We sell radio-controlled cars under our own brand and have the electrics made under contract. For our 1/10 and 1/8 off-road cars we need a waterproof steering servo with metal gears.

1. Volume: 50,000 a year.
2. Mounting: four screws of up to 4 mm on a 48.5 × 10 mm pattern. Below the mounting face there is a space 42 mm long, 22 mm wide and 31 mm deep, centred on the pattern; above the face the servo may be no wider. The mount at the cable end is open at its foot for the lead.
3. Output: the shaft stands on the centreline, 10 mm from the middle of the pattern toward the cable end. It ends 16 to 19 mm above the mounting face and takes our 20 mm horns, with the standard 25-tooth, 5.9 mm spline and an M3 screw.
4. Torque: 15 kg·cm (1.47 N·m) at stall on 6 V, and a third of that steadily.
5. Speed: 300°/s on 6 V, unloaded.
6. Travel: at least 80° each way, with solid stops that stand the stall torque.
7. Supply: 4.8 to 6.5 V from the receiver, which gives 2.5 A at most. Command pulses of 1 to 2 ms. A three-socket plug at 2.54 mm pitch, supply in the middle.
8. Water: rain, mud, puddles and a short dunking. We claim no ingress class.
9. A jammed wheel must not burn the servo out.
10. Mass: 60 g.
11. A repairer must be able to open it, and close it watertight again, with hand tools.

The maker is a moulding and turned-parts shop. Its finest gear hob is module 0.3.

## Design

**What the car asks of the shaft**

Stall torque on a 20 mm horn is 1.47 / 0.020 = 74 N at the linkage, and the steady load is a third of that. The rating is at 6 V but the supply may reach 6.5 V, so I size the load path for 1.47 × 6.5/6 = 1.59 N·m, or 80 N at the horn.

Current limits the motor. A brushed 17 × 18 mm can motor gives 7.5 mN·m and draws 1.85 A at stall on 6 V, which is 2.0 A on 6.5 V. About 7.2 mN·m is left after losses in lead and bridge. With four meshes at 75% overall, the ratio must be 1.47 / (0.0072 × 0.75) = 272. I settle on 274:1, and 13,800 rpm then gives 302°/s.

**Four stages in a 42 mm space**

Three stages would save a gear, but they don't fit. With 1.2 mm walls and running gaps, a 22 mm space takes a wheel of about 19 mm, or 62 teeth at module 0.3. On ten-tooth pinions that is 6.2³ = 238:1, and the last stage wants coarser teeth anyway.

Four stages strung out on separate shafts put the motor 38.5 mm from the output. With the output wheel and motor at the ends, that needs about 56 mm. So I fold the train over two fixed pins, at 11 mm and 20 mm from the output. The motor stands upright almost under the second pin. Lying down, it would need a right-angle gear pair.

The stages are 10:53, 12:48, 12:48 and 13:42. For the first, 64 teeth at module 0.3 would make a 19.6 mm wheel and a body over 22 mm wide; 53 teeth make 16.3 mm. The second wheel is a bell over a hood that covers the motor pinion, and the hood carries the second pin.

The fold is tight. The first pinion's tips pass the output wheel's by 0.035 mm in plan, just below it, so I chamfer the upper ends of that pinion's teeth by 0.5 mm.

**Teeth and bearings**

The last two stages get a 25° pressure angle and wide faces. At 1.59 N·m the output wheel sees 1.59 / 0.0084 = 190 N. Its tooth is 0.91 mm thick at the root and 4.8 mm wide, and the load acts 0.57 mm up. Bending is 6 × 190 × 0.57 / (4.8 × 0.91²) = 163 MPa, less about 20 MPa from the radial push, so about 140 MPa. The notch at the root roughly doubles that to 280 MPa, against 310 MPa yield for brass. The notch factor is a guess and fatigue is left out, so this doesn't show that the tooth holds. Both must be worked out before release; a stronger alloy is the way out.

Wheels are brass, turned and hobbed. The three compound gears have hardened 42CrMo4 pinions pressed into them, because a small pinion's teeth meet three or four times as often as the wheel's.

The output gear runs between a 6 × 10 × 2.5 mm ball bearing in the cover and a 5 × 11 × 3 mm one inside its own hub. Their middles are 9.25 mm apart. With the horn's 80 N at the very top of the spline, the upper one carries up to 200 N when the tooth force acts in the same sense, and the lower one up to 222 N when it acts in the opposite sense. Their static ratings are about 218 N and 255 N.

The lower bearing stands on a hollow post. Through it rises the shaft of a 220° potentiometer, which springs into a socket in the output gear. The controller therefore reads the output itself, and play in the train doesn't enter the reading.

**Housing in four layers**

The motor heats most at stall: 6 V × 1.85 A = 11 W. At the steady load it draws a third of the current, and its 3.2 Ω winding makes 3.2 × 0.62² = 1.2 W. A nylon case would be lighter but would hold that heat in. The middle case is therefore 6063 aluminium with a curved cradle round the motor and heat paste in the 0.25 mm gap. I extrude it. A die casting with 1° of draft would lose 0.38 mm over the 21.8 mm height, more than the paste gap.

Deck, cover and bottom plate are moulded in glass-filled nylon, PA6-GF30, which forms bearing seats, screw bosses and seal grooves in one shot. At this volume the moulds are justified. Every mesh has one gear on the centre pin, so that pin's seat is the datum in deck and cover. The other seats lie within a 0.12 mm zone, which puts a centre distance 0.06 mm off at most. The 0.06 mm of backlash tolerates 0.064 mm of approach at 25°. The gears' run-out has only their 0.02 mm of float left, so it must be added up too.

An arm on the output wheel meets two lugs in the cover at 90° each way. It bears at about 6.2 mm radius, so the lug takes 1.59 / 0.0062 = 256 N. A diagonal brace to the side wall and a gusset to the bearing boss back it up.

**Keeping water out, and letting a repairer in**

A bead of sealant would close the joints but must be scraped off at each repair. I use moulded silicone rings at the three joints, 0.85 mm high in 0.6 mm grooves. The lowest is open and presses on the cable boot, a TPE moulding bonded to the lead and squeezed into a notch in the plate. An O-ring runs on the 5.2 mm neck of the output shaft with 15% squeeze, and one sits under each case screw's head.

**Electrics**

One board lies against a ledge at the bottom of the case. It compares the pulse with the potentiometer and drives the motor through a MOSFET bridge. Three wires go to the potentiometer, two to the motor, and none moves with the shaft. The potentiometer's wires lie in a loop, so the board can be soldered beside the case. If the motor is driven for 2 s and the wiper doesn't move, the firmware cuts the duty to a third. That leaves a ninth of the power, 1.2 W.

A bimetal cut-out, 5 × 2.8 × 1.1 mm, is glued to the motor's rear face and wired into one motor lead, in case the controller itself hangs. It opens at 90 °C. At 1.2 W the 26 cm² of aluminium wall should settle about 1.2 / (0.0026 × 10) = 46 K above the air, or at 86 °C on a 40 °C day. But copper that hot has a quarter more resistance, so the steady load makes over 1.5 W and the wall nears 100 °C. This cut-out would then cut the steering in normal use, even without the 5 K by which such cut-outs commonly open early. It needs a higher setting, which the winding must bear.

Motor, cut-out, potentiometer, bearings, pins, screws, O-rings, back-up ring and plug are bought.

**Putting it together**

The cut-out is glued to the motor and soldered to one of its tags. Motor and potentiometer are screwed to the deck, and the deck is lowered into the case. The first gear slides sideways under the hood and the centre pin goes through it. The output gear and the other two gears drop in from above, followed by the upper bearing, the shaft seal (over the spline on a thin sleeve) and the cover. The board goes in from below, then the plate, and four 2 × 32 mm screws clamp all the layers. The same four screws open it, and the board's soft silicone bedding peels off.

**Against the brief**

1. Volume: moulding, extrusion, bar turning and hobbing suit 50,000 a year.
2. Mounting: met. The holes are 4.5 mm on 48.5 × 10 mm. The body is 40.4 × 20.2 mm and reaches 28.2 mm down to the screw heads. Only the boot's nose and the lead stick out further, at the open foot.
3. Output: met. The shaft is 10.0 mm off the middle and ends at 17.4 mm, with the 25-tooth spline and an M3 thread.
4. Torque: 0.0072 × 274 × 0.75 = 1.48 N·m by calculation; to be tested, as the efficiency is assumed. The steady third isn't met on a hot day until the cut-out is changed.
5. Speed: likely missed. 302°/s is the motor's free speed, and gear and seal drag of 0.7% of its stall torque takes the 2°/s to spare. Item 4 bars a lower ratio, so a faster winding within the 2.5 A must be found and tested.
6. Travel: met, 90° each way less the little the controller keeps off the stops. The lugs' strength in damp nylon is to be tested.
7. Supply: current met by calculation; the 1 to 2 ms pulses and running on 4.8 V are still to be tested. The plug is as asked, and stall on 6.5 V draws 2.0 A. A straight reversal at full speed would draw about 2 × 2.0 = 4.0 A for an instant, as the motor's own voltage adds to the supply's, and the receiver gives 2.5 A. The firmware therefore brakes the motor to rest first, by shorting it through the bridge, which slows each reversal a little. The braking current stays in motor and bridge, and the start from rest draws 6.5 / 3.2 = 2.0 A; the peak current at the plug is to be tested.
8. Water: to be tested.
9. Jammed wheel: to be tested. With the firmware's limit alone, a hung controller would leave 6.5 V × 2.0 A = 13 W in the motor, which can start a fire; the resettable cut-out is there for that case. It is a bimetal one, as a polymer fuse's resistance would take more than the 0.01 N·m that item 4 has to spare. At 0.01 Ω it takes 1.48 × 0.01 / 3.2 = 0.005 N·m. Before release the servo must pass a stall with the firmware's limit switched off, and the cut-out must stay closed at the steady load on a hot day; by the sum above this one opens, so one with a higher setting must be found.
10. Mass: missed. I estimate 68 g, of which the motor is 19 g. The aluminium case and solid metal gears are the price of cooling and strength. I know no cheap way to lose the 8 g, so I ask the buyer before release: will 68 g do? A no would alter case and gears.
11. Repair: met for opening and closing; the watertight reclosing is tested with item 8.

Some weak spots stay open. The brass flanks see an estimated 610 MPa at the steady torque and 1,060 MPa at stall, so they will bed in and wear. A life test must show how fast; a harder alloy would slow it. At 6.5 V the upper bearing has 9% in hand at stall on the horn, but only 6% when the motor drives the arm into a stop: 177 N from the stop and 23 N from the teeth, with 49 N across them, make 206 N. A motor slightly above its rating uses that up, so the firmware must cap the current or a stronger bearing go in. With the motor held, the output can rock by about 1.4°, an estimate still to be measured; I ask the buyer whether the cars can take it.

design.py (build123d, millimetres) builds the pieces and their assembly, and ends with product, the parts list, where each made piece names the folder of its shop programs. Its other words: bodies: what moves as one, the first standing still; joins: how the copies of a body hold; joints: a tree, each at 0 in the pose drawn; flexible: thin and springy; stops: copies that meet at the end of a range; couples: gears, screws, belts and cables; cables: drawn only; order: each copy with the way it comes from, and how far; show: about six seconds of the product at work; stands: false if it is held, hung or bolted down; mounted: what a wall, door or bench holds; part_of: the larger machine; yearly: how many are made in a year; spec: the ratings, loads, sizes and flows of such a product; drives: what moves each axis; tools: tool points with their payload; tolerances: datums, sizes and fits that matter, by piece. Part 1 of 2:

FILE: design.py
"""Waterproof metal-geared steering servo, standard size, 15 kg cm.

X runs from the cable end to the motor end, with zero in the middle of the case; Z runs up the output shaft.
Cover, deck and gear train are dimensioned from the seam between deck and cover.
"""
import math
from collections import namedtuple

from build123d import *


# ---- Housing stack
BODY_L, BODY_W, BODY_R = 40.4, 20.2, 0.7
PLATE_H, CASE_H, DECK_H = 2.1, 21.8, 2.6
SET_BACK = 0.02  # deck and plate stand this much inside the aluminium
WALL = 1.2
DRAFT, CORE_DRAFT = 1.5, 0.5
LEAD_IN = 0.3

# ---- Case screws, and what is laid out at a distance from the rectangle through them
SCREW_X, SCREW_Y = 17.8, 7.7
Screw = namedtuple("Screw", "d length head_d head_h")
CASE_SCREW = Screw(2, 32, 3.8, 1.66)
SCREW_CLEAR_D, SCREW_PILOT_D, SCREW_PILOT_DEPTH = 2.2, 1.65, 8
REGISTER = 1.2  # mouth of the cover and rebates of the case
REGISTER_PLAY, COVER_PLAY = 0.1, 0.02  # a side; the cover carries the upper end of every shaft and fits its lips closely
SPIGOT, LIP = REGISTER - REGISTER_PLAY, REGISTER - COVER_PLAY
TRAY = 0.25  # inner face of spigots and lips
SPIGOT_H, LIP_H, LIP_GAP = 1.1, 0.9, 7.2  # the lips leave a gap where the output wheel comes close
SEAL_LINE = 1.6  # middle of the case seals and of their grooves
SEAL_W, SEAL_H, GROOVE_W, GROOVE_DEPTH = 0.44, 0.85, 0.65, 0.6  # oval section, squeezed 29% in a groove that it fills to 85%
EYE_D, EYE_T, EYE_SEAT_D = 3.4, 0.5, 3.6  # an eye round each screw holds the seal's corner, so the groove needs no wall there
HEAD_SEAL_CORD, HEAD_SEAL_SEAT_D, HEAD_SEAL_SEAT_DEPTH = 0.5, 3.3, 0.38  # O-rings under the screw heads, squeezed 24%
CORNER_RELIEF_R, CORNER_PAD_R = 2, 2.8  # lips and spigots stop short of the screws, which pass through solid pads

PLATE_Z = CASE_SCREW.head_h  # the screw heads are the lowest point
CASE_Z = PLATE_Z + PLATE_H
SEAM_Z = CASE_Z + CASE_H + DECK_H

# ---- Gear train: 53/10 x 48/12 x 48/12 x 42/13 = 274 : 1
Gear = namedtuple("Gear", "module teeth shift width pressure_angle")
BACKLASH = 0.03  # taken off the teeth of each gear
MOTOR_PINION, WHEEL_1 = Gear(0.3, 10, 0.3, 1.4, 20), Gear(0.3, 53, -0.3, 1.0, 20)  # 12:64 in module 0.25 is finer than the hobs
PINION_1, WHEEL_2 = Gear(0.3, 12, 0.35, 1.8, 20), Gear(0.3, 48, -0.35, 1.2, 20)
# The last two stages have the stouter 25 degree tooth and wide faces. At stall the brass teeth bend with 140 MPa, 280 in the root's notch,
# against a yield of 310. Their flanks bed in under the steel pinions: 610 MPa at the steady torque and 1060 at stall.
PINION_2, WHEEL_3 = Gear(0.3, 12, 0.1, 2.9, 25), Gear(0.3, 48, -0.1, 2.5, 25)
PINION_3, OUTPUT_WHEEL = Gear(0.4, 13, 0.1, 5.1, 25), Gear(0.4, 42, -0.1, 4.8, 25)
# Every mesh has one gear on the centre pin, so that pin's seat is the datum of all others in deck and cover.
SEAT_POSITION = 0.12  # puts a centre distance 0.06 off at most; the backlash bears 0.064, and the gears float 0.02 more on their pins
MOTOR_RELIEF = 0.04  # the first mesh stands this much wide, since the motor's seat lies in the other half of the mould


def centre_distance(pinion, wheel):
    return pinion.module * (pinion.teeth + wheel.teeth) / 2


def tip_d(gear):
    return gear.module * (gear.teeth + 2 + 2 * gear.shift)


OUTPUT_X = -10.3
CENTRE_PIN_X = OUTPUT_X + centre_distance(PINION_3, OUTPUT_WHEEL)
END_PIN_X = CENTRE_PIN_X + centre_distance(PINION_1, WHEEL_2)
MOTOR_X = CENTRE_PIN_X + centre_distance(MOTOR_PINION, WHEEL_1) + MOTOR_RELIEF
TRAVEL = 90  # each way from the middle

PIN_D, CENTRE_PIN_L, END_PIN_L = 1.98, 15, 8  # hardened pins of 5/64 in; the running play comes off them
PINION_BORE = 2.03  # 0.05 of play, of which pressing into the wheel takes 0.015 at most
SMALL_SHANK_D, LARGE_SHANK_D, PRESS = 3, 4, 1.01  # wheel bores; the pinions' shanks are 1% larger
CLEAR = 0.02  # drawn between the fixed and the turning part of a bought unit
THRUST = 0.1  # a shank stands proud of its wheel as the thrust face
BREAK, MOUTH = 0.1, 0.15  # chamfers on small turned edges and on the mouths of small bores
GEAR_GAP, END_PLAY = 0.3, 0.2
PINION_1_CHAMFER = 0.5  # on the upper ends of its teeth, which pass the tips of the output wheel when gear 1 rides up
BELL_D, BELL_BORE, BELL_ROOF = 10.4, 8.8, 1.2  # hub of wheel 2
INSERT_D, INSERT_L, INSERT_SEAT_D, INSERT_BOSS_D, INSERT_PROUD = 3.6, 1.8, 3.52, 5.8, 0.15
INSERT_BORE = 2

# Heights above the seam
PINION_1_Z = -2.5
WHEEL_1_Z = PINION_1_Z + THRUST
WHEEL_2_Z = WHEEL_1_Z + WHEEL_1.width + GEAR_GAP
PINION_3_Z = WHEEL_1_Z + WHEEL_1.width + PINION_1.width
WHEEL_3_Z = PINION_3_Z + PINION_3.width
OUTPUT_Z = WHEEL_3_Z - GEAR_GAP - OUTPUT_WHEEL.width
HUB_Z = WHEEL_2_Z  # the hub of the output gear and its bearing reach down to just above wheel 1
BELL_H = WHEEL_3_Z - GEAR_GAP - WHEEL_2_Z
PINION_2_Z = WHEEL_2_Z + BELL_H - BELL_ROOF - THRUST
MOTOR_PINION_Z = WHEEL_1_Z - (MOTOR_PINION.width - WHEEL_1.width) / 2
DECK_INSERT_Z = PINION_1_Z - INSERT_L
COVER_INSERT_Z = WHEEL_3_Z + WHEEL_3.width + THRUST + END_PLAY
END_PIN_Z = 2
UPPER_BEARING_Z = 8.4

# ---- Output gear
Bearing = namedtuple("Bearing", "bore outside width ring")
# MR106 and the open 618/5: stall on 6.5 V with a 20 mm horn puts up to 200 N and 222 N on them, against static ratings of 218 N and 255 N
UPPER_BEARING, LOWER_BEARING = Bearing(6, 10, 2.5, 0.5), Bearing(5, 11, 3, 0.75)
SPLINE_TEETH, SPLINE_D, SPLINE_ROOT_D, SPLINE_LAND = 25, 5.9, 5.3, 0.1  # standard 25T servo spline for the horn: 90 degree V flutes with a land at the root
SPLINE_H, SPLINE_CHAMFER, SPLINE_TOP = 4, 0.45, 17.4
NECK_D = 5.2
COLLAR_D, HUB_D = 6.6, 13.2
HUB_H = OUTPUT_Z - HUB_Z
OUTPUT_H = SPLINE_TOP - OUTPUT_Z
HORN_THREAD_D, HORN_THREAD_DEPTH, HORN_DRILL_D, HORN_DRILL_DEPTH, HORN_MOUTH_D = 3, 5.5, 2.5, 6.8, 3.5  # M3 horn screw
JOURNAL_D = 5.99  # the upper bearing slides on by hand, so no force passes through the balls of the lower
RECESS_D = 10.994  # the lower bearing is pressed into the loose gear by its outer ring
SLIP = 0.01  # play of the standing bearing rings on their moulded seats
RECESS_RELIEF_D, RELIEF = 9.5, 0.2  # shoulders touch one bearing ring only
SOCKET_Z = HUB_Z + LOWER_BEARING.width + RELIEF
SOCKET_L, SOCKET_W, SOCKET_DEPTH = 2.4, 1.76, 2.3  # 0.04 tight on the split shaft
SOCKET_DRILL_D, SOCKET_DRILL_DEPTH = 1.85, 5  # the pilot runs on past the socket and takes the broach's chips
STOP_ARM_W, STOP_ARM_R, STOP_ARM_H, STOP_ARM_FILLET = 3, 7.4, 2.7, 2.9  # the arm on the wheel that meets the stops
DRILL_POINT = 140
SHAFT_SEAL_BORE, SHAFT_SEAL_CORD, GLAND_D, GLAND_TOP = 5, 1, 6.9, 12.6  # squeezed 15% on the neck
GLAND_MOUTH_D, GLAND_LEAD = 7.5, 0.35  # the mouth is wider than the stretched ring
BACK_UP_D, BACK_UP_T, BACK_UP_GAP = 6.8, 0.5, 0.1  # the split ring that closes the gland from below
NECK_Z = UPPER_BEARING_Z + UPPER_BEARING.width

# ---- Gear cover
COVER_L = 41
COVER_X = (BODY_L - COVER_L) / 2  # flush at the motor end, overhanging at the cable end
SHOULDER_Z, STEP_Z, PLATEAU_Z, LABEL_PAD_Z, RING_Z = 9.7, 11.3, 11.8, 12.05, 13
BOSS_D, PLATEAU_W, PLATEAU_END_X, PLATEAU_R = 19.5, 18.2, 13.8, 1.3
LABEL_PAD_X, PIP_R, STEP_R, BLEND_R = 1.4, 2.1, 6.1, 0.5
RING_D, RING_FACE_D, RING_FACE_H, SHAFT_HOLE_D = 13.1, 11, 0.08, 6.4
DIMPLE_AT, DIMPLE_D, DIMPLE_DEPTH, DIMPLE_PIP_D = (-2.1, -5), 2.6, 0.3, 0.9
EDGE_R, FOOT_R = 0.2, 0.3
TAB_SPAN, TAB_W, TAB_T, TAB_R, TAB_DRAFT = 54, 18.6, 2.6, 1.3, 1
MOUNT_L, MOUNT_W, MOUNT_D, MOUNT_SLOT, MOUNT_SLOT_R = 48.5, 10, 4.5, 2.7, 0.4  # standard servo mounting pattern
RIB_W, RIB_H, RIB_SPAN = 1, 1.8, 53.2
SCREW_BOSS_R = 1.7
STOP_LUG_X, STOP_LUG_T, STOP_LUG_Y, STOP_LUG_Z = STOP_ARM_W / 2 + 0.02, 2, 5.2, 5.7
STOP_HEEL_L, STOP_HEEL_T, STOP_BRACE_W, STOP_GUSSET = 3.4, 1.5, 1.7, 2.4  # from a heel at the lug's end the brace runs at 45 degrees, clear of wheel 3
WHEEL_GAP = 0.2  # round the tips of wheel 1 and of the output wheel
PIN_RELIEF_D = 2.3
LABEL_L, LABEL_W, LABEL_T, LABEL_R, LABEL_X = 10.3, 15.9, 0.1, 0.3, 7.45

# ---- Gear deck
DECK_FLOOR_Z, MOTOR_Z, POT_Z = -2.9, -5.1, -6
DECK_BOTTOM_Z = DECK_FLOOR_Z - WALL
WHEEL_ROOM_D = tip_d(WHEEL_1) + 2 * WHEEL_GAP
HOOD_D, HOOD_DRAFT, HOOD_CEILING, HOOD_SEAT_D = 8.4, 3, 1.5, 3.2
END_PIN_SEAT_D = 1.96  # as tight as the nylon bears; the cover carries the pin's other end and keeps it in
BEARING_POST_D, POST_BORE, POST_FILLET = 6.2, 2.45, 0.4
POT_BOSS_D, POT_PILOT_D, POT_SEAT_D, POT_SEAT_BOSS_D = 3.4, 1.4, 3.1, 5.4
MOTOR_PAD_W, MOTOR_SEAT_D = 4.4, 5.02  # the seat is closed all round the motor's boss

# ---- Middle case
CASE_WALL, CRADLE_WALL = 1.35, 1
CHANNEL_D, CHANNEL_MOUTH, LUG_R = 2.3, 1.6, 2.4
CRADLE_PLAY, CRADLE_FILLET, CRADLE_OPENING = 0.25, 0.8, 9
TOP_REBATE, BOTTOM_REBATE = 2.8, 4.7

# ---- Bottom plate and boot
PLATE_FLOOR = 1.3
POST_D, POST_PLAY = 1.8, 0.3
POSTS = [(-16.6, -5.1), (-16.6, 5.1), (0, 0)]  # under the board
BOOT_ROOT_W, BOOT_TIP_W, BOOT_NOSE, BOOT_PROUD = 7.6, 5.6, 2.2, 0.1
BOOT_SQUEEZE, BOOT_SLOT = 0.15, 0.9  # squeeze on all four sides of the neck, and the slot's share of the lead's size
NOTCH_W, NOTCH_L, NOTCH_R = 5.6, 4.4, 0.4
SILL_T, SILL_W, SILL_L, SILL_SET_BACK, SILL_LEAN = 0.8, 7.4, 5.2, 0.3, 25  # the notch's floor, which stands under the plate between the screw heads
COLLAR_X, COLLAR_TOP = 1.25, 2.9  # the boot's collar hooks behind the wall of the case
EAR_X, EAR_W, EAR_PLAY = 2.2, 8, 0.05  # and its ears behind the spigot of the plate
CORE_D, CORE_PITCH, LEAD_Z, LEAD_BEND_X, LEAD_BEND_R = 1.5, 1.45, 1, 1.05, 4.5
LEAD_W = 2 * CORE_PITCH + CORE_D
BOOT_X = SET_BACK - BODY_L / 2

# ---- Motor, potentiometer, board and plug
MOTOR_D, MOTOR_L, MOTOR_BOSS_D, MOTOR_BOSS_H, MOTOR_SHAFT_D = 17, 18, 5, 1.2, 1.5
# The motor's pinion is drilled to the shaft's size: only the ridges of the knurl cut into it, and the grooves take the brass.
KNURL_RIDGES, KNURL_H, KNURL_GROOVE, KNURL_L = 12, 0.05, 0.22, 1
MOTOR_SCREW, MOTOR_SCREW_Y, MOTOR_SCREW_CLEAR_D, MOTOR_THREAD_L = Screw(1.6, 4, 3.2, 1.3), 6, 1.8, 2.5
MOTOR_TAG_Y, MOTOR_TAG = 5.5, (1.6, 0.3, 1.8)
CUT_OUT, CUT_OUT_TAG, CUT_OUT_TURN = (5, 2.8, 1.1), (0.6, 0.8, 0.2), 30  # turned so that it stays within the can's outline and passes the cradle
POT_BODY, POT_EAR_Y, POT_EAR_T, POT_BUSH_D, POT_BUSH_H = (10, 8.4, 4.4), 6, 0.6, 3, 1.5
POT_SHAFT_D, POT_FLATS, POT_FLATS_L, POT_SLIT_W, POT_SLIT_L, POT_ENGAGED = 2.2, 1.8, 2.5, 0.4, 4, 2
POT_SCREW = Screw(1.7, 5, 3.2, 1.41)
POT_TAG_Y, POT_TAG_PITCH, POT_TAG = 3.4, 2, (1, 0.3, 2)
BOARD_T, BOARD_X0, BOARD_X1, BOARD_W, BOARD_NOTCH, BOARD_R = 1, -18.9, 1.4, 17.6, 2.6, 0.6
BOARD_Z = CASE_Z + BOTTOM_REBATE - BOARD_T
LEAD_PAD_X, LEAD_PAD_PITCH, POT_PAD_Y = -14.6, 2.2, 7.5
MOTOR_PAD_X = -0.9
LEAD_PADS = [(LEAD_PAD_X, way * LEAD_PAD_PITCH) for way in (1, 0, -1)]  # pulse, supply, ground
MOTOR_PADS = [(MOTOR_PAD_X, side * MOTOR_TAG_Y) for side in (-1, 1)]
POT_PADS = [(OUTPUT_X + way * POT_TAG_PITCH, POT_PAD_Y) for way in (-1, 0, 1)]  # 3.3 V, wiper, ground
WIRE_D, WIRE_BEND_R, WIRE_LOOP_X, WIRE_PITCH = 0.9, 3, -4.2, 1.1
PLUG, PLUG_PITCH, PLUG_KEY, PLUG_NOSE = (14, 7.9, 2.7), 2.54, 0.6, 1  # JR servo plug for 0.64 square pins
CONTACT, CONTACT_PIN = (11, 1.6, 1.6), 0.7
PLUG_AT = (-66, -8, 0)  # the lead is sold 250 long and drawn 60
LEAD_WAY = [(-30, -0.7, 3, 12), (-37, -2, 3.4, 50), (-45, -5, 3.1, 95), (-54, -7.4, 2.1, 150)]  # x, y, z and twist of the flat lead

UP = (Align.CENTER, Align.CENTER, Align.MIN)
DOWN = (Align.CENTER, Align.CENTER, Align.MAX)
SCREWS = [(x, y) for x in (-SCREW_X, SCREW_X) for y in (-SCREW_Y, SCREW_Y)]


def level(z):
    return Plane.XY.offset(z)


def at_height(part, z):
    """The edges of a part that lie flat at height z."""
    return part.edges().filter_by(Plane.XY).filter_by_position(Axis.Z, z - 0.001, z + 0.001)


def border(distance, mode=Mode.ADD):
    """The outline that keeps a distance from the rectangle through the four case screws."""
    return RectangleRounded(2 * (SCREW_X + distance), 2 * (SCREW_Y + distance), distance, mode=mode)


def band_outline():
    return RectangleRounded(BODY_L - 2 * SET_BACK, BODY_W - 2 * SET_BACK, BODY_R)


def outer_edges(part, z, distance):
    """The edges at height z that run along that outline."""
    return [e for e in at_height(part, z) if abs(e.center().X) > SCREW_X + distance - 0.001 or abs(e.center().Y) > SCREW_Y + distance - 0.001]


def seal_groove():
    """The groove of a case seal, which opens into a round seat for the eye at each screw."""
    with BuildSketch() as groove:
        border(SEAL_LINE + GROOVE_W / 2)
        border(SEAL_LINE - GROOVE_W / 2, Mode.SUBTRACT)
        with Locations(*SCREWS):
            Circle(EYE_SEAT_D / 2)
    return groove.sketch


def spigot(distance, hollow=True):
    """A locating wall or plug inside the register, open at the four screws."""
    with BuildSketch() as wall:
        border(distance)
        if hollow:
            Rectangle(2 * (SCREW_X + TRAY), 2 * (SCREW_Y + TRAY), mode=Mode.SUBTRACT)
        with Locations(*SCREWS):
            Rectangle(2 * CORNER_RELIEF_R, 2 * CORNER_RELIEF_R, mode=Mode.SUBTRACT)
    return wall.sketch


def tray_outline():
    with BuildSketch() as tray:
        Rectangle(2 * (SCREW_X + TRAY), 2 * (SCREW_Y + TRAY))
        with Locations(*SCREWS):
            RectangleRounded(2 * CORNER_PAD_R, 2 * CORNER_PAD_R, WALL, mode=Mode.SUBTRACT)
    return tray.sketch


def turned(points):
    """A half section of (radius, height) points, ready to revolve about Z."""
    with BuildSketch(Plane.XZ) as section:
        with BuildLine():
            Polyline(*points, close=True)
        make_face()
    return section.sketch


def cone_height(d):
    return d / 2 / math.tan(math.radians(DRILL_POINT / 2))


def tooth_outline(gear):
    """Involute teeth, the first of them on +X."""
    # each flank is one arc, and the hob's root radius and its run-out on a shank are left off
    angle = math.radians(gear.pressure_angle)
    pitch_r = gear.module * gear.teeth / 2
    base_r = pitch_r * math.cos(angle)
    root_r = pitch_r + gear.module * (gear.shift - 1.25)
    tip_r = tip_d(gear) / 2
    thickness = gear.module * (math.pi / 2 + 2 * gear.shift * math.tan(angle)) - BACKLASH
    step = 2 * math.pi / gear.teeth

    def half_angle(r):
        roll = math.acos(min(base_r / r, 1))
        return thickness / (2 * pitch_r) + math.tan(angle) - angle - math.tan(roll) + roll

    def point(r, a):
        return (r * math.cos(a), r * math.sin(a))

    foot_r = max(base_r, root_r)
    flank = (foot_r, (foot_r + tip_r) / 2, tip_r)
    with BuildLine() as tooth:
        for side in (-1, 1):
            ThreePointArc(*[point(r, side * half_angle(r)) for r in flank])
            if foot_r > root_r:
                Line(point(root_r, side * half_angle(root_r)), point(foot_r, side * half_angle(foot_r)))
        ThreePointArc(*[point(tip_r, side * half_angle(tip_r)) for side in (-1, 0, 1)])
        ThreePointArc(point(root_r, half_angle(root_r)), point(root_r, step / 2), point(root_r, step - half_angle(root_r)))
    return Face(Wire([edge.rotate(Axis.Z, k * 360 / gear.teeth) for k in range(gear.teeth) for edge in tooth.edges()]))


# ---------------------------------------------------------------- housing

def drafted_boss(d, height, lean=DRAFT, mode=Mode.ADD):
    """A round boss standing on the current plane; d is its size at the foot."""
    return Cone(d / 2, d / 2 - height * math.tan(math.radians(lean)), height, align=UP, mode=mode)


def plateau_outline(inset=0):
    with BuildSketch() as outline:
        with Locations((OUTPUT_X, 0)):
            Rectangle(PLATEAU_END_X - OUTPUT_X - inset, PLATEAU_W - 2 * inset, align=(Align.MIN, Align.CENTER))
        fillet(outline.vertices().group_by(Axis.X)[-1], PLATEAU_R)
    return outline.sketch


def cover_room():
    """The room for the gears inside the cover, with screw bosses, stop lugs, bearing boss and pin bosses standing in it."""
    ceiling, crown = SHOULDER_Z - WALL, PLATEAU_Z - WALL
    coring = plateau_outline(WALL)
    with BuildPart() as room:
        with BuildSketch():
            Rectangle(2 * (SCREW_X + REGISTER), 2 * (SCREW_Y + REGISTER))
        extrude(amount=ceiling, taper=CORE_DRAFT)
        with Locations((OUTPUT_X, 0)):
            drafted_boss(tip_d(OUTPUT_WHEEL) + 2 * WHEEL_GAP, ceiling, CORE_DRAFT)
        with BuildSketch():
            with Locations(*[(x + math.copysign(SCREW_BOSS_R, x), y + math.copysign(SCREW_BOSS_R, y)) for x, y in SCREWS]):
                RectangleRounded(4 * SCREW_BOSS_R, 4 * SCREW_BOSS_R, SCREW_BOSS_R)
        extrude(amount=ceiling, taper=-CORE_DRAFT, mode=Mode.SUBTRACT)
        # coring under the plateau, the round boss and the low step
        extrude(level(ceiling) * coring, amount=crown - ceiling, taper=DRAFT)
        with Locations((OUTPUT_X, 0, ceiling)):
            drafted_boss(BOSS_D - 2 * WALL, crown - ceiling)
        with Locations((MOTOR_X, 0, ceiling)):
            drafted_boss(2 * (STEP_R - WALL), STEP_Z - SHOULDER_Z)
        # bearing boss and pin bosses, tied by a rib
        with Locations((OUTPUT_X, 0, ceiling)):
            drafted_boss(UPPER_BEARING.outside + 2 * WALL, crown - ceiling, -DRAFT, Mode.SUBTRACT)
            Box(END_PIN_X - OUTPUT_X, RIB_W, crown - ceiling, align=(Align.MIN, Align.CENTER, Align.MIN), mode=Mode.SUBTRACT)
        with Locations((CENTRE_PIN_X, 0, ceiling), (END_PIN_X, 0, ceiling)):
            drafted_boss(INSERT_BOSS_D, crown - ceiling, -DRAFT, Mode.SUBTRACT)
        # lugs on which the arm of the output gear bears flat
        with BuildSketch(level(STOP_LUG_Z)):
            for side in (-1, 1):
                with Locations((OUTPUT_X + STOP_LUG_X, side * (STOP_LUG_Y + BODY_W / 2) / 2)):
                    Rectangle(STOP_LUG_T, BODY_W / 2 - STOP_LUG_Y, align=(Align.MIN, Align.CENTER))
        extrude(amount=crown - STOP_LUG_Z, taper=-CORE_DRAFT, mode=Mode.SUBTRACT)
        # behind each lug a brace runs to the side wall; in front, above the arm, a gusset ties it to the bearing boss
        run, knee = BODY_W / 2 - STOP_LUG_Y, STOP_HEEL_L - STOP_BRACE_W
        brace = [(0, 0), (STOP_HEEL_L, 0), (STOP_HEEL_L + run, run), (knee + run, run), (knee + STOP_HEEL_T, STOP_HEEL_T), (0, STOP_HEEL_T)]
        gusset = [(0, 0), (0, STOP_GUSSET), (-STOP_GUSSET, 0)]
        for corners, z in ((brace, STOP_LUG_Z), (gusset, ceiling)):
            with BuildSketch(level(z)):
                for side in (-1, 1):
                    with Locations((OUTPUT_X + STOP_LUG_X, side * STOP_LUG_Y)):
                        Polygon(*[(x, side * y) for x, y in corners[::side]], align=None)
            extrude(amount=crown - z, taper=-CORE_DRAFT, mode=Mode.SUBTRACT)
    return room.part


def mounting_tabs():
    """Both tabs as one slab, with four holes that open outward."""
    with BuildPart() as tabs:
        with BuildSketch() as outline:
            with Locations((COVER_X, 0)):
                RectangleRounded(TAB_SPAN, TAB_W, TAB_R)
                with GridLocations(MOUNT_L, MOUNT_W, 2, 2):
                    Circle(MOUNT_D / 2, mode=Mode.SUBTRACT)
                with GridLocations(TAB_SPAN, MOUNT_W, 2, 2):
                    Rectangle(TAB_SPAN - MOUNT_L, MOUNT_SLOT, mode=Mode.SUBTRACT)
            fillet([v for v in outline.vertices() if abs(abs(abs(v.Y) - MOUNT_W / 2) - MOUNT_SLOT / 2) < 0.001], MOUNT_SLOT_R)
        extrude(amount=TAB_T)
        draft(tabs.faces().filter_by(Plane.XY, reverse=True), Plane.XY, TAB_DRAFT)
    return tabs.part


def make_gear_cover():
    room, tabs = cover_room(), mounting_tabs()
    with BuildPart() as cover:
        # on a wide block: round boss and plateau, label pad with its half round, low step, and the blend round their foot
        Box(TAB_SPAN, 2 * BODY_W, SHOULDER_Z, align=UP)
        extrude(level(SHOULDER_Z) * plateau_outline(), amount=LABEL_PAD_Z - SHOULDER_Z, taper=DRAFT)
        fillet(at_height(cover, LABEL_PAD_Z), EDGE_R)
        with Locations((OUTPUT_X, 0, SHOULDER_Z)):
            drafted_boss(BOSS_D, PLATEAU_Z - SHOULDER_Z)
        with BuildSketch(level(PLATEAU_Z)):
            with Locations((LABEL_PAD_X, 0)):
                Rectangle(BODY_L, BODY_W, align=(Align.MAX, Align.CENTER))
                Circle(PIP_R, mode=Mode.SUBTRACT)
        extrude(amount=LABEL_PAD_Z - PLATEAU_Z, mode=Mode.SUBTRACT)
        flanks = cover.edges().filter_by(Plane.XY, reverse=True).filter_by_position(Axis.Z, SHOULDER_Z, PLATEAU_Z)
        fillet(flanks.filter_by_position(Axis.X, OUTPUT_X + WALL, OUTPUT_X + BOSS_D / 4), BLEND_R)
        fillet([e for e in at_height(cover, PLATEAU_Z) if e.center().X < LABEL_PAD_X - 2 * PIP_R], EDGE_R)
        with Locations((MOTOR_X, 0, SHOULDER_Z)):
            drafted_boss(2 * STEP_R, STEP_Z - SHOULDER_Z)
        fillet(at_height(cover, STEP_Z).filter_by(GeomType.CIRCLE), EDGE_R)
        fillet(cover.faces().filter_by(Plane.XY).group_by(Axis.Z)[1][0].inner_wires()[0].edges(), FOOT_R)
        # the block is cut down to the walls, into which the boss's blend runs out
        with BuildSketch():
            with Locations((COVER_X, 0)):
                RectangleRounded(COVER_L, BODY_W, BODY_R)
        extrude(amount=RING_Z, taper=DRAFT, mode=Mode.INTERSECT)
        # ring round the shaft
        with BuildSketch(level(PLATEAU_Z)):
            with Locations((OUTPUT_X, 0)):
                Circle(RING_D / 2)
        extrude(amount=RING_Z - RING_FACE_H - PLATEAU_Z, taper=DRAFT)
        fillet(at_height(cover, RING_Z - RING_FACE_H), EDGE_R)
        fillet([e for e in at_height(cover, PLATEAU_Z).filter_by(GeomType.CIRCLE) if abs(e.radius - RING_D / 2) < 0.001], FOOT_R)
        with Locations((OUTPUT_X, 0, RING_Z)):
            Cylinder(RING_FACE_D / 2, RING_FACE_H, align=DOWN)
        # dimple
        with BuildSketch(level(PLATEAU_Z)):
            with Locations(DIMPLE_AT):
                Circle(DIMPLE_D / 2)
        extrude(amount=-DIMPLE_DEPTH, taper=45, mode=Mode.SUBTRACT)
        with Locations((*DIMPLE_AT, PLATEAU_Z - DIMPLE_DEPTH)):
            Cone(DIMPLE_PIP_D / 2, DIMPLE_PIP_D / 3, DIMPLE_DEPTH, align=UP)
        # mounting tabs with open holes, and their ribs
        add(tabs)
        fillet([e for e in at_height(cover, TAB_T).filter_by(Axis.Y) if abs(e.center().X - COVER_X) < COVER_L / 2], FOOT_R)
        with BuildSketch(Plane.XZ):
            with Locations((COVER_X, TAB_T)):
                Polygon((-RIB_SPAN / 2, 0), (RIB_SPAN / 2, 0), (COVER_L / 2 - WALL / 2, RIB_H), (WALL / 2 - COVER_L / 2, RIB_H), align=None)
        extrude(amount=RIB_W / 2, both=True)
        # inside
        add(room, mode=Mode.SUBTRACT)
        ceiling, seat_top, seat_r = SHOULDER_Z - WALL, NECK_Z + END_PLAY, (UPPER_BEARING.outside + SLIP) / 2
        shaft_way = turned([(0, ceiling), (seat_r + LEAD_IN, ceiling), (seat_r, ceiling + LEAD_IN), (seat_r, seat_top),
                            (GLAND_MOUTH_D / 2, seat_top), (GLAND_D / 2, seat_top + GLAND_LEAD),
                            (GLAND_D / 2, GLAND_TOP), (SHAFT_HOLE_D / 2, GLAND_TOP), (SHAFT_HOLE_D / 2, RING_Z), (0, RING_Z)])
        revolve(Pos(OUTPUT_X, 0) * shaft_way, Axis((OUTPUT_X, 0, 0), (0, 0, 1)), mode=Mode.SUBTRACT)
        with Locations((CENTRE_PIN_X, 0, ceiling), (END_PIN_X, 0, ceiling)):
            Cylinder(INSERT_SEAT_D / 2, COVER_INSERT_Z + INSERT_L - ceiling, align=UP, mode=Mode.SUBTRACT)
        for x, pin_top in ((CENTRE_PIN_X, DECK_INSERT_Z + CENTRE_PIN_L), (END_PIN_X, END_PIN_Z + END_PIN_L)):
            with Locations((x, 0, ceiling)):
                Cylinder(PIN_RELIEF_D / 2, pin_top + END_PLAY - ceiling, align=UP, mode=Mode.SUBTRACT)
        with Locations(*SCREWS):
            Cylinder(SCREW_PILOT_D / 2, SCREW_PILOT_DEPTH, align=UP, mode=Mode.SUBTRACT)
            Cone(SCREW_CLEAR_D / 2, SCREW_PILOT_D / 2, LEAD_IN, align=UP, mode=Mode.SUBTRACT)
    return cover.part


def motor_way():
    """The motor's seat, and above it the room for its pinion under the hood's cap."""
    with BuildPart() as way:
        with Locations((MOTOR_X, 0, DECK_FLOOR_Z)):
            Cylinder(MOTOR_SEAT_D / 2, DECK_FLOOR_Z - MOTOR_Z, align=DOWN)
            drafted_boss(MOTOR_SEAT_D, HOOD_CEILING - DECK_FLOOR_Z, HOOD_DRAFT)
    return way.part


def deck_tray():
    with BuildSketch() as tray:
        add(tray_outline())
        with Locations((CENTRE_PIN_X, 0)):
            Circle(WHEEL_ROOM_D / 2)
    return tray.sketch


def hood():
    """Stands over the motor pinion and carries the end pin. It is open toward wheel 1, where only the nose of its cap reaches out."""
    top, way = PINION_2_Z - RELIEF, motor_way()
    nose_d = MOTOR_SEAT_D - 2 * (HOOD_CEILING - DECK_FLOOR_Z) * math.tan(math.radians(HOOD_DRAFT)) - BREAK
    with BuildPart() as body:
        with Locations((END_PIN_X, 0, DECK_FLOOR_Z)):
            drafted_boss(HOOD_D, top - DECK_FLOOR_Z, HOOD_DRAFT)
        with BuildSketch(level(DECK_FLOOR_Z)):
            with Locations((CENTRE_PIN_X, 0)):
                Rectangle(WHEEL_ROOM_D, BODY_W)
        extrude(amount=top - DECK_FLOOR_Z, taper=-CORE_DRAFT, mode=Mode.SUBTRACT)
        add(way, mode=Mode.SUBTRACT)
        with Locations((MOTOR_X, 0, HOOD_CEILING)):
            drafted_boss(nose_d, top - HOOD_CEILING, CORE_DRAFT)
        with Locations((END_PIN_X, 0, PINION_2_Z)):
            Cylinder(HOOD_SEAT_D / 2, RELIEF, align=DOWN)
            Cylinder(END_PIN_SEAT_D / 2, PINION_2_Z - END_PIN_Z, align=DOWN, mode=Mode.SUBTRACT)
    return body.part


def make_gear_deck():
    way, cap, post_top = motor_way(), hood(), HUB_Z + LOWER_BEARING.width
    with BuildPart() as deck:
        with BuildSketch():
            band_outline()
        extrude(amount=-DECK_H, taper=CORE_DRAFT)
        # seal grooves above and below
        extrude(seal_groove(), amount=-GROOVE_DEPTH, mode=Mode.SUBTRACT)
        extrude(level(-DECK_H) * seal_groove(), amount=GROOVE_DEPTH, mode=Mode.SUBTRACT)
        # lips into the cover, left out where wheel 1 slides in and beside the output wheel
        with BuildSketch():
            add(spigot(LIP))
            with Locations((CENTRE_PIN_X, 0)):
                Rectangle(WHEEL_ROOM_D, BODY_W, mode=Mode.SUBTRACT)
            with Locations((OUTPUT_X, 0)):
                Rectangle(LIP_GAP, BODY_W, mode=Mode.SUBTRACT)
                Rectangle(BODY_W, LIP_GAP, mode=Mode.SUBTRACT)
                Circle(tip_d(OUTPUT_WHEEL) / 2 + WHEEL_GAP, mode=Mode.SUBTRACT)
        extrude(amount=LIP_H)
        chamfer(outer_edges(deck, LIP_H, LIP), LEAD_IN)
        # tray, sunk into the case, which its outside fits
        extrude(level(-DECK_H) * spigot(SPIGOT, hollow=False), amount=DECK_BOTTOM_Z + DECK_H)
        chamfer(outer_edges(deck, DECK_BOTTOM_Z, SPIGOT), LEAD_IN)
        extrude(deck_tray(), amount=DECK_FLOOR_Z, mode=Mode.SUBTRACT)
        # post of the lower bearing, flattened beside wheel 1 and rounded into the floor
        with BuildSketch(level(DECK_FLOOR_Z)):
            with Locations((OUTPUT_X, 0)):
                Circle(BEARING_POST_D / 2)
            with Locations((OUTPUT_X + LOWER_BEARING.bore / 2 + BREAK, 0)):
                Rectangle(WALL, BEARING_POST_D, align=(Align.MIN, Align.CENTER), mode=Mode.SUBTRACT)
        extrude(amount=HUB_Z - DECK_FLOOR_Z, taper=CORE_DRAFT)
        fillet([e for e in at_height(deck, DECK_FLOOR_Z) if math.hypot(e.center().X - OUTPUT_X, e.center().Y) < BEARING_POST_D / 2 + BREAK], POST_FILLET)
        with Locations((OUTPUT_X, 0, HUB_Z)):
            Cylinder((LOWER_BEARING.bore - SLIP) / 2, LOWER_BEARING.width, align=UP)
        chamfer(at_height(deck, post_top), LEAD_IN)
        # bosses of the potentiometer, ribbed to the post above and below the floor
        with BuildSketch(level(POT_Z)):
            with Locations((OUTPUT_X, 0)):
                Rectangle(WALL, 2 * (SCREW_Y + TRAY))
                with GridLocations(0, 2 * POT_EAR_Y, 1, 2):
                    Circle(POT_BOSS_D / 2)
        extrude(amount=HUB_Z - GEAR_GAP - POT_Z)
        with Locations((OUTPUT_X, 0, POT_Z)):
            Cylinder(POT_SEAT_BOSS_D / 2, DECK_BOTTOM_Z - POT_Z, align=UP)
            Cylinder(POT_SEAT_D / 2, POT_BUSH_H + RELIEF, align=UP, mode=Mode.SUBTRACT)
        with BuildSketch(level(post_top)):
            with Locations((OUTPUT_X, 0)):
                Circle(POST_BORE / 2)
        extrude(amount=POT_Z - post_top, taper=-CORE_DRAFT, mode=Mode.SUBTRACT)
        # motor pad and seat, the foot of the centre pin, and the hood
        with BuildSketch(level(MOTOR_Z)):
            with Locations((MOTOR_X, 0)):
                Rectangle(MOTOR_PAD_W, 2 * (SCREW_Y + TRAY))
                Circle(HOOD_D / 2)
            with Locations((CENTRE_PIN_X, 0)):
                Circle(INSERT_BOSS_D / 2)
        extrude(amount=DECK_BOTTOM_Z - MOTOR_Z)
        add(way, mode=Mode.SUBTRACT)
        chamfer([e for e in at_height(deck, MOTOR_Z).filter_by(GeomType.CIRCLE) if abs(e.radius - MOTOR_SEAT_D / 2) < 0.001], RELIEF)
        with Locations((CENTRE_PIN_X, 0, PINION_1_Z - INSERT_PROUD)):
            Cylinder(INSERT_BOSS_D / 2, INSERT_L / 2, align=DOWN)
            Cylinder(INSERT_SEAT_D / 2, INSERT_L - INSERT_PROUD, align=DOWN, mode=Mode.SUBTRACT)
        add(cap)
        # screw holes
        with Locations((OUTPUT_X, -POT_EAR_Y), (OUTPUT_X, POT_EAR_Y)):
            Hole(POT_PILOT_D / 2)
        with Locations((MOTOR_X, -MOTOR_SCREW_Y), (MOTOR_X, MOTOR_SCREW_Y)):
            Hole(MOTOR_SCREW_CLEAR_D / 2)
        with Locations(*SCREWS):
            Hole(SCREW_CLEAR_D / 2)
    return deck.part


def case_section():
    """The extruded profile: electronics bay, motor cradle and four open screw channels."""
    cradle_r = MOTOR_D / 2 + CRADLE_PLAY
    with BuildSketch() as bay:
        with Locations((MOTOR_X, 0)):
            Rectangle(MOTOR_X + BODY_L / 2 - CASE_WALL, BODY_W - 2 * CASE_WALL, align=(Align.MAX, Align.CENTER))
            Circle(cradle_r + CRADLE_WALL, mode=Mode.SUBTRACT)
        fillet(bay.vertices().group_by(Axis.X)[-1], CRADLE_FILLET)
        with Locations(*SCREWS[:2]):
            RectangleRounded(2 * LUG_R, 2 * LUG_R, WALL, mode=Mode.SUBTRACT)
    with BuildSketch() as section:
        RectangleRounded(BODY_L, BODY_W, BODY_R)
        add(bay.sketch, mode=Mode.SUBTRACT)
        with Locations((MOTOR_X, 0)):
            Circle(cradle_r, mode=Mode.SUBTRACT)
        with Locations((BODY_L / 2 - CASE_WALL, 0)):
            RectangleRounded(MOTOR_D / 2, CRADLE_OPENING, CRADLE_FILLET, align=(Align.MAX, Align.CENTER), mode=Mode.SUBTRACT)
        for x, y in SCREWS:
            with Locations(Location((x, y), math.degrees(math.atan2(-math.copysign(1, y), -math.copysign(1, x))))):
                Circle(CHANNEL_D / 2, mode=Mode.SUBTRACT)
                Rectangle(2 * LUG_R, CHANNEL_MOUTH, align=(Align.MIN, Align.CENTER), mode=Mode.SUBTRACT)
    return section.sketch


def make_middle_case():
    section = case_section()
    with BuildPart() as case:
        extrude(section, amount=CASE_H)
        # milled rebates: the lower one is the board's ledge and the way of the motor wires
        with BuildSketch():
            border(REGISTER)
        extrude(amount=BOTTOM_REBATE, mode=Mode.SUBTRACT)
        with BuildSketch(level(CASE_H)):
            border(REGISTER)
        extrude(amount=-TOP_REBATE, mode=Mode.SUBTRACT)
    return case.part


def boot_notch():
    """The notch in the plate's rim that takes the boot's neck; it is open outward and toward the case."""
    with BuildPart() as notch:
        with BuildSketch(Plane.YZ.offset(BOOT_X + NOTCH_L)):
            with Locations((0, -BOOT_PROUD)):
                RectangleRounded(NOTCH_W, 2 * PLATE_H, NOTCH_R, align=(Align.CENTER, Align.MIN))
        extrude(amount=-NOTCH_L - WALL)
    return notch.part


def make_bottom_plate():
    notch = boot_notch()
    with BuildPart() as plate:
        with BuildSketch(level(PLATE_H)):
            band_outline()
        extrude(amount=-PLATE_H, taper=DRAFT)
        fillet(at_height(plate, 0), EDGE_R)
        # seal groove, spigot and floor
        extrude(level(PLATE_H) * seal_groove(), amount=-GROOVE_DEPTH, mode=Mode.SUBTRACT)
        extrude(level(PLATE_H) * spigot(SPIGOT), amount=SPIGOT_H)
        chamfer(outer_edges(plate, PLATE_H + SPIGOT_H, SPIGOT), LEAD_IN)
        extrude(level(PLATE_H) * tray_outline(), amount=PLATE_FLOOR - PLATE_H, mode=Mode.SUBTRACT)
        # notch for the boot, and the sill that closes it from below
        with BuildSketch():
            with Locations((BOOT_X + SILL_SET_BACK, 0)):
                RectangleRounded(SILL_L, SILL_W, BODY_R, align=(Align.MIN, Align.CENTER))
        extrude(amount=-BOOT_PROUD - SILL_T, taper=SILL_LEAN)
        add(notch, mode=Mode.SUBTRACT)
        # posts that back the board
        with BuildSketch(level(PLATE_FLOOR)):
            with Locations(*POSTS):
                Circle(POST_D / 2)
        extrude(amount=BOARD_Z - POST_PLAY - PLATE_Z - PLATE_FLOOR, taper=DRAFT)
        # screw holes with seats for their O-rings
        with Locations(*SCREWS):
            Hole(SCREW_CLEAR_D / 2)
            Cylinder(HEAD_SEAL_SEAT_D / 2, HEAD_SEAL_SEAT_DEPTH, align=UP, mode=Mode.SUBTRACT)
    return plate.part


def lead_section():
    """The slot that is stretched over the three joined cores of the lead, at its inner end."""
    with BuildSketch(Plane.YZ.offset(EAR_X)) as section:
        with Locations((0, LEAD_Z)):
            with GridLocations(BOOT_SLOT * CORE_PITCH, 0, 3, 1):
                Circle(BOOT_SLOT * CORE_D / 2)
    return section.sketch


def boot_ramp():
    """The open trough between the ears, in which the lead turns up toward the board."""
    with BuildPart() as ramp:
        with BuildSketch(Plane.XZ):
            with Locations((LEAD_BEND_X, LEAD_Z + LEAD_BEND_R)):
                Circle(LEAD_BEND_R + CORE_D / 2 + BREAK)
            with Locations((EAR_X, 0)):
                Rectangle(NOTCH_L, LEAD_BEND_R, align=Align.MIN, mode=Mode.INTERSECT)
        extrude(amount=LEAD_W / 2 + BREAK, both=True)
    return ramp.part


def make_cable_boot():
    """Origin on the plate's edge and underside; the nose points to -X."""
    ramp, length, neck_w = boot_ramp(), NOTCH_L - EAR_PLAY, NOTCH_W + 2 * BOOT_SQUEEZE
    with BuildPart() as boot:
        with BuildSketch(level(-BOOT_PROUD)) as nose:
            Polygon((0, BOOT_ROOT_W / 2), (-BOOT_NOSE, BOOT_TIP_W / 2), (-BOOT_NOSE, -BOOT_TIP_W / 2), (0, -BOOT_ROOT_W / 2), align=None)
            fillet(nose.vertices().group_by(Axis.X)[0], MOUNT_SLOT_R)
        extrude(amount=PLATE_H + BOOT_PROUD)
        # the neck, which notch and case squeeze all round
        with BuildSketch(Plane.YZ) as neck:
            with Locations((0, (PLATE_H - BOOT_PROUD) / 2)):
                Rectangle(neck_w, PLATE_H + BOOT_PROUD + 2 * BOOT_SQUEEZE)
            fillet(neck.vertices().group_by(Axis.Y)[0], NOTCH_R + BOOT_SQUEEZE)
        extrude(amount=length)
        # collar and ears, which take a pull on the lead
        with Locations((length, 0, COLLAR_TOP)):
            Box(length - COLLAR_X, neck_w, COLLAR_TOP - PLATE_FLOOR, align=(Align.MAX, Align.CENTER, Align.MAX))
            Box(length - EAR_X, EAR_W, COLLAR_TOP - PLATE_FLOOR, align=(Align.MAX, Align.CENTER, Align.MAX))
        # slot that grips the lead, and the ramp that turns it up to the board
        extrude(lead_section(), amount=-EAR_X - BOOT_NOSE, mode=Mode.SUBTRACT)
        add(ramp, mode=Mode.SUBTRACT)
    return boot.part


def make_case_seal():
    """An upright oval section with a flat eye for each screw, as moulded; the origin is at half its height."""
    with BuildSketch() as outline:
        border(SEAL_LINE)
    with BuildPart() as seal:
        with BuildSketch(Plane.YZ):
            with Locations((SCREW_Y + SEAL_LINE, 0)):
                SlotOverall(SEAL_H, SEAL_W, rotation=90)
        sweep(path=outline.wire())
        with Locations(*SCREWS):
            Cylinder(EYE_D / 2, EYE_T)
            Hole(SCREW_CLEAR_D / 2)
    return seal.part


def make_plate_seal():
    """The same ring with a gap; its ends press on the boot's neck."""
    ring = make_case_seal()
    with BuildPart() as seal:
        add(ring)
        with Locations((-SCREW_X - SEAL_LINE, 0)):
            Box(2 * GROOVE_W, NOTCH_W - 2 * BOOT_SQUEEZE, 2 * SEAL_H, mode=Mode.SUBTRACT)
    return seal.part


def make_label():
    with BuildPart() as label:
        with BuildSketch():
            RectangleRounded(LABEL_L, LABEL_W, LABEL_R)
        extrude(amount=LABEL_T)
    return label.part


# ---------------------------------------------------------------- gears

def spline_flute():
    """Corners of the V flute that lies on +X."""
    root_r, depth = SPLINE_ROOT_D / 2, (SPLINE_D - SPLINE_ROOT_D) / 2
    return [(root_r + depth, SPLINE_LAND / 2 + depth), (root_r, SPLINE_LAND / 2), (root_r, -SPLINE_LAND / 2), (root_r + depth, -SPLINE_LAND / 2 - depth)]


def make_output_gear():
    """Origin in the underside of the wheel; the hub hangs below it."""
    seat_z, neck_z, spline_z = UPPER_BEARING_Z - OUTPUT_Z, NECK_Z - OUTPUT_Z, OUTPUT_H - SPLINE_H
    seat_r, recess_r, shoulder_z, socket_z = JOURNAL_D / 2, RECESS_D / 2, LOWER_BEARING.width - HUB_H, SOCKET_Z - OUTPUT_Z
    teeth = tooth_outline(OUTPUT_WHEEL)
    with BuildPart() as gear:
        # hub, collar, bearing seat, the neck that the seal runs on, and the spline, chamfered at both ends
        revolve(turned([(0, -HUB_H), (HUB_D / 2, -HUB_H), (HUB_D / 2, 0), (COLLAR_D / 2, 0), (COLLAR_D / 2, seat_z), (seat_r, seat_z), (seat_r, neck_z - RELIEF),
                        (seat_r - RELIEF, neck_z), (NECK_D / 2, neck_z), (NECK_D / 2, spline_z), (SPLINE_D / 2 - RELIEF, spline_z), (SPLINE_D / 2, spline_z + RELIEF),
                        (SPLINE_D / 2, OUTPUT_H - SPLINE_CHAMFER), (SPLINE_D / 2 - SPLINE_CHAMFER, OUTPUT_H), (0, OUTPUT_H)]), Axis.Z)
        with BuildSketch(level(spline_z)):
            with PolarLocations(0, SPLINE_TEETH):
                Polygon(*spline_flute(), align=None)
        extrude(amount=SPLINE_H, mode=Mode.SUBTRACT)
        extrude(teeth, amount=OUTPUT_WHEEL.width)
        # stop arm
        with BuildSketch(level(OUTPUT_WHEEL.width)) as arm:
            Rectangle(COLLAR_D + STOP_ARM_R, STOP_ARM_W, align=(Align.MAX, Align.CENTER))
            Circle(STOP_ARM_R, mode=Mode.INTERSECT)
            Circle(COLLAR_D / 2)
            fillet([v for v in arm.vertices() if -COLLAR_D / 2 < v.X < 0], STOP_ARM_FILLET)
        extrude(amount=STOP_ARM_H)
        # recess of the lower bearing and the potentiometer's socket
        revolve(turned([(0, -HUB_H), (recess_r + RELIEF, -HUB_H), (recess_r, RELIEF - HUB_H), (recess_r, shoulder_z), (RECESS_RELIEF_D / 2, shoulder_z),
                        (RECESS_RELIEF_D / 2, socket_z), (SOCKET_DRILL_D / 2, socket_z), (SOCKET_DRILL_D / 2, socket_z + SOCKET_DRILL_DEPTH),
                        (0, socket_z + SOCKET_DRILL_DEPTH + cone_height(SOCKET_DRILL_D))]), Axis.Z, mode=Mode.SUBTRACT)
        with Locations((0, 0, socket_z)):
            Box(SOCKET_L, SOCKET_W, SOCKET_DEPTH, align=UP, mode=Mode.SUBTRACT)
        # tapped hole for the horn screw
        thread_z, drill_z = OUTPUT_H - HORN_THREAD_DEPTH, OUTPUT_H - HORN_DRILL_DEPTH
        revolve(turned([(0, OUTPUT_H), (HORN_MOUTH_D / 2, OUTPUT_H), (HORN_THREAD_D / 2, OUTPUT_H - (HORN_MOUTH_D - HORN_THREAD_D) / 2), (HORN_THREAD_D / 2, thread_z),
                        (HORN_DRILL_D / 2, thread_z), (HORN_DRILL_D / 2, drill_z), (0, drill_z - cone_height(HORN_DRILL_D))]), Axis.Z, mode=Mode.SUBTRACT)
    return gear.part


def bore_section(d, far_end, mouth, lead_in=MOUTH):
    """A through bore with a lead-in at its mouth."""
    return turned([(0, far_end), (d / 2, far_end), (d / 2, mouth - math.copysign(lead_in, mouth - far_end)), (d / 2 + lead_in, mouth), (0, mouth)])


def flat_wheel(gear, bore, lead_in=MOUTH):
    teeth = tooth_outline(gear)
    with BuildPart() as wheel:
        extrude(teeth, amount=gear.width)
        revolve(bore_section(bore, 0, gear.width, lead_in), Axis.Z, mode=Mode.SUBTRACT)
    return wheel.part


def pinion(gear, shank_d, shank_l, end_chamfer=0):
    """Teeth from z = 0 up, and under them the shank that is pressed into a wheel."""
    teeth, rim_r = tooth_outline(gear), tip_d(gear) / 2 + BREAK
    with BuildPart() as part:
        with BuildSketch():
            Circle(shank_d * PRESS / 2)
        extrude(amount=-shank_l)
        chamfer(at_height(part, -shank_l), BREAK)
        extrude(teeth, amount=gear.width)
        if end_chamfer:
            leg = end_chamfer + BREAK
            revolve(turned([(rim_r, gear.width - leg), (rim_r, gear.width), (rim_r - leg, gear.width)]), Axis.Z, mode=Mode.SUBTRACT)
        revolve(bore_section(PINION_BORE, gear.width, -shank_l, BREAK), Axis.Z, mode=Mode.SUBTRACT)
    return part.part


def make_motor_pinion():
    return flat_wheel(MOTOR_PINION, MOTOR_SHAFT_D, BREAK)


def make_wheel_1():
    return flat_wheel(WHEEL_1, SMALL_SHANK_D)


def make_wheel_2():
    teeth = tooth_outline(WHEEL_2)
    with BuildPart() as wheel:
        Cylinder(BELL_D / 2, BELL_H, align=UP)
        chamfer(at_height(wheel, BELL_H), RELIEF)
        extrude(teeth, amount=WHEEL_2.width)
        Cylinder(BELL_BORE / 2, BELL_H - BELL_ROOF, align=UP, mode=Mode.SUBTRACT)
        revolve(bore_section(SMALL_SHANK_D, 0, BELL_H), Axis.Z, mode=Mode.SUBTRACT)
    return wheel.part


def make_wheel_3():
    return flat_wheel(WHEEL_3, LARGE_SHANK_D)

def make_pinion_1():
    return pinion(PINION_1, SMALL_SHANK_D, WHEEL_1.width + THRUST, PINION_1_CHAMFER)


def make_pinion_2():
    return pinion(PINION_2, SMALL_SHANK_D, BELL_ROOF + THRUST)


def make_pinion_3():
    return pinion(PINION_3, LARGE_SHANK_D, WHEEL_3.width + THRUST)


def make_pin_insert():
    # the straight knurl outside is drawn plain
    with BuildPart() as insert:
        Cylinder(INSERT_D / 2, INSERT_L, align=UP)
        chamfer(insert.edges().filter_by(GeomType.CIRCLE), RELIEF)
        revolve(bore_section(INSERT_BORE, 0, INSERT_L), Axis.Z, mode=Mode.SUBTRACT)
    return insert.part


# ---------------------------------------------------------------- electrics

def make_control_board():
    with BuildPart() as board:
        with BuildSketch() as outline:
            with Locations((BOARD_X0, 0)):
                Rectangle(BOARD_X1 - BOARD_X0, BOARD_W, align=(Align.MIN, Align.CENTER))
                with GridLocations(0, BOARD_W, 1, 2):
                    Rectangle(2 * BOARD_NOTCH, 2 * BOARD_NOTCH, mode=Mode.SUBTRACT)
            fillet(outline.vertices(), BOARD_R)
        extrude(amount=BOARD_T)
    return board.part


def make_motor_can():
    """Origin in the front face; the can hangs below it."""
    with BuildPart() as can:
        Cylinder(MOTOR_D / 2, MOTOR_L, align=DOWN)
        fillet(can.edges().filter_by(GeomType.CIRCLE), BODY_R)
        Cylinder(MOTOR_BOSS_D / 2, MOTOR_BOSS_H, align=UP)
        chamfer(at_height(can, MOTOR_BOSS_H), RELIEF)
        with Locations((0, 0, -MOTOR_L)):
            Cylinder(MOTOR_BOSS_D / 2, MOTOR_BOSS_H, align=DOWN)
            with GridLocations(0, 2 * MOTOR_TAG_Y, 1, 2):
                Box(*MOTOR_TAG, align=DOWN)
        with Locations((0, 0, MOTOR_BOSS_H)):
            Cylinder(MOTOR_SHAFT_D / 2 + CLEAR, MOTOR_L + MOTOR_BOSS_H, align=DOWN, mode=Mode.SUBTRACT)
        with GridLocations(0, 2 * MOTOR_SCREW_Y, 1, 2):
            Cylinder(MOTOR_SCREW.d / 2, MOTOR_THREAD_L, align=DOWN, mode=Mode.SUBTRACT)
    return can.part


def make_motor_shaft():
    """The end has a straight knurl; its plain tip centres the pinion as it goes on."""
    pinion_z, r = MOTOR_PINION_Z - MOTOR_Z, MOTOR_SHAFT_D / 2
    with BuildPart() as shaft:
        with Locations((0, 0, -MOTOR_L)):
            Cylinder(r, MOTOR_L + pinion_z + MOTOR_PINION.width, align=UP)
        chamfer(shaft.edges().filter_by(GeomType.CIRCLE), BREAK)
        with Locations((0, 0, pinion_z)):
            Cylinder(r + KNURL_H, KNURL_L, align=UP)
        with BuildSketch(level(pinion_z)):
            with PolarLocations(r + KNURL_H, KNURL_RIDGES):
                Rectangle(KNURL_GROOVE, KNURL_GROOVE, rotation=45)
        extrude(amount=KNURL_L, mode=Mode.SUBTRACT)
    return shaft.part


def make_thermal_cut_out():
    """Origin in the face that is glued to the motor, over the end of the tag that is soldered to it; the body runs to -X."""
    tag_l, tag_w, tag_t = CUT_OUT_TAG
    with BuildPart() as cut_out:
        with Locations((-tag_l, 0, 0)):
            Box(*CUT_OUT, align=(Align.MAX, Align.CENTER, Align.MAX))
        with Locations((0, 0, -CUT_OUT[2])):
            Box(CUT_OUT[0] + 2 * tag_l, tag_w, tag_t, align=(Align.MAX, Align.CENTER, Align.MIN))
    return cut_out.part


def make_potentiometer_body():
    """Origin in the face that seats under the deck."""
    with BuildPart() as body:
        with BuildSketch():
            RectangleRounded(*POT_BODY[:2], WALL)
        extrude(amount=-POT_BODY[2])
        with BuildSketch():
            SlotCenterToCenter(2 * POT_EAR_Y, POT_BOSS_D, rotation=90)
            with GridLocations(0, 2 * POT_EAR_Y, 1, 2):
                Circle(POT_SCREW.d / 2 + BREAK, mode=Mode.SUBTRACT)
        extrude(amount=-POT_EAR_T)
        Cylinder(POT_BUSH_D / 2, POT_BUSH_H, align=UP)
        with Locations((0, 0, POT_BUSH_H)):
            Cylinder(POT_SHAFT_D / 2 + CLEAR, 2 * POT_BUSH_H, align=DOWN, mode=Mode.SUBTRACT)
        with Locations((0, POT_TAG_Y, -POT_BODY[2])):
            with GridLocations(POT_TAG_PITCH, 0, 3, 1):
                Box(*POT_TAG, align=DOWN)
    return body.part


def make_potentiometer_shaft():
    """The split end springs into the output gear's socket and leaves no lost motion."""
    top = SOCKET_Z + POT_ENGAGED - POT_Z
    with BuildPart() as shaft:
        with Locations((0, 0, -POT_BUSH_H)):
            Cylinder(POT_SHAFT_D / 2, top + POT_BUSH_H, align=UP)
        chamfer(at_height(shaft, top), LEAD_IN)
        with Locations((0, 0, top)):
            Box(POT_SHAFT_D, POT_SLIT_W, POT_SLIT_L, align=DOWN, mode=Mode.SUBTRACT)
            with GridLocations(0, POT_FLATS + POT_SHAFT_D, 1, 2):
                Box(POT_SHAFT_D, POT_SHAFT_D, POT_FLATS_L, align=DOWN, mode=Mode.SUBTRACT)
    return shaft.part


def make_plug_housing():
    """Origin under the end that takes the lead; the sockets open to -X."""
    with BuildPart() as housing:
        Box(*PLUG, align=(Align.MAX, Align.CENTER, Align.MIN))
        chamfer(housing.edges().filter_by(Axis.X).group_by(Axis.Z)[-1], PLUG_KEY)
        with Locations((0, 0, PLUG[2] / 2)):
            with GridLocations(0, PLUG_PITCH, 1, 3):
                Box(PLUG[0] - PLUG_NOSE, *CONTACT[1:], align=(Align.MAX, Align.CENTER, Align.CENTER), mode=Mode.SUBTRACT)
                Box(PLUG[0], PLUG_NOSE, PLUG_NOSE, align=(Align.MAX, Align.CENTER, Align.CENTER), mode=Mode.SUBTRACT)
    return housing.part


def make_plug_contact():
    with BuildPart() as contact:
        Box(*CONTACT, align=(Align.MIN, Align.CENTER, Align.CENTER))
        Box(CONTACT[0] / 2, CONTACT_PIN, CONTACT_PIN, align=(Align.MIN, Align.CENTER, Align.CENTER), mode=Mode.SUBTRACT)
    return contact.part


# ---------------------------------------------------------------- standard parts

def make_bearing_ring(bearing, outer):
    # balls and cage are drawn as part of the outer ring
    inner_r = bearing.bore / 2 + bearing.ring
    land_r, outer_r = bearing.outside / 2 - bearing.ring, bearing.outside / 2
    with BuildPart() as ring:
        if outer:
            revolve(turned([(inner_r + CLEAR, RELIEF), (land_r, RELIEF), (land_r, 0), (outer_r, 0), (outer_r, bearing.width), (land_r, bearing.width),
                            (land_r, bearing.width - RELIEF), (inner_r + CLEAR, bearing.width - RELIEF)]), Axis.Z)
        else:
            Cylinder(inner_r, bearing.width, align=UP)
            Hole(bearing.bore / 2)
        chamfer(ring.edges().filter_by(GeomType.CIRCLE).group_by(SortBy.RADIUS)[-1 if outer else 0], BREAK)
    return ring.part


def make_dowel_pin(d, length):
    with BuildPart() as pin:
        Cylinder(d / 2, length, align=UP)
        chamfer(pin.edges().filter_by(GeomType.CIRCLE), RELIEF)
    return pin.part


def make_pan_screw(d, length, head_d, head_h, pointed):
    point_d, point_l = (0.2 * d, 0.8 * d) if pointed else (0.76 * d, 0.12 * d)
    with BuildPart() as screw:
        Cylinder(head_d / 2, head_h, align=UP)
        fillet(at_height(screw, head_h), 0.45 * head_h)
        revolve(turned([(0, 0), (d / 2, 0), (d / 2, point_l - length), (point_d / 2, -length), (0, -length)]), Axis.Z)
        with BuildSketch(level(head_h)):
            Rectangle(0.55 * head_d, 0.14 * head_d)
            Rectangle(0.14 * head_d, 0.55 * head_d)
        extrude(amount=-0.55 * head_h, mode=Mode.SUBTRACT)
    return screw.part


def make_o_ring(bore, cord):
    with BuildPart() as ring:
        Torus((bore + cord) / 2, cord / 2)
    return ring.part
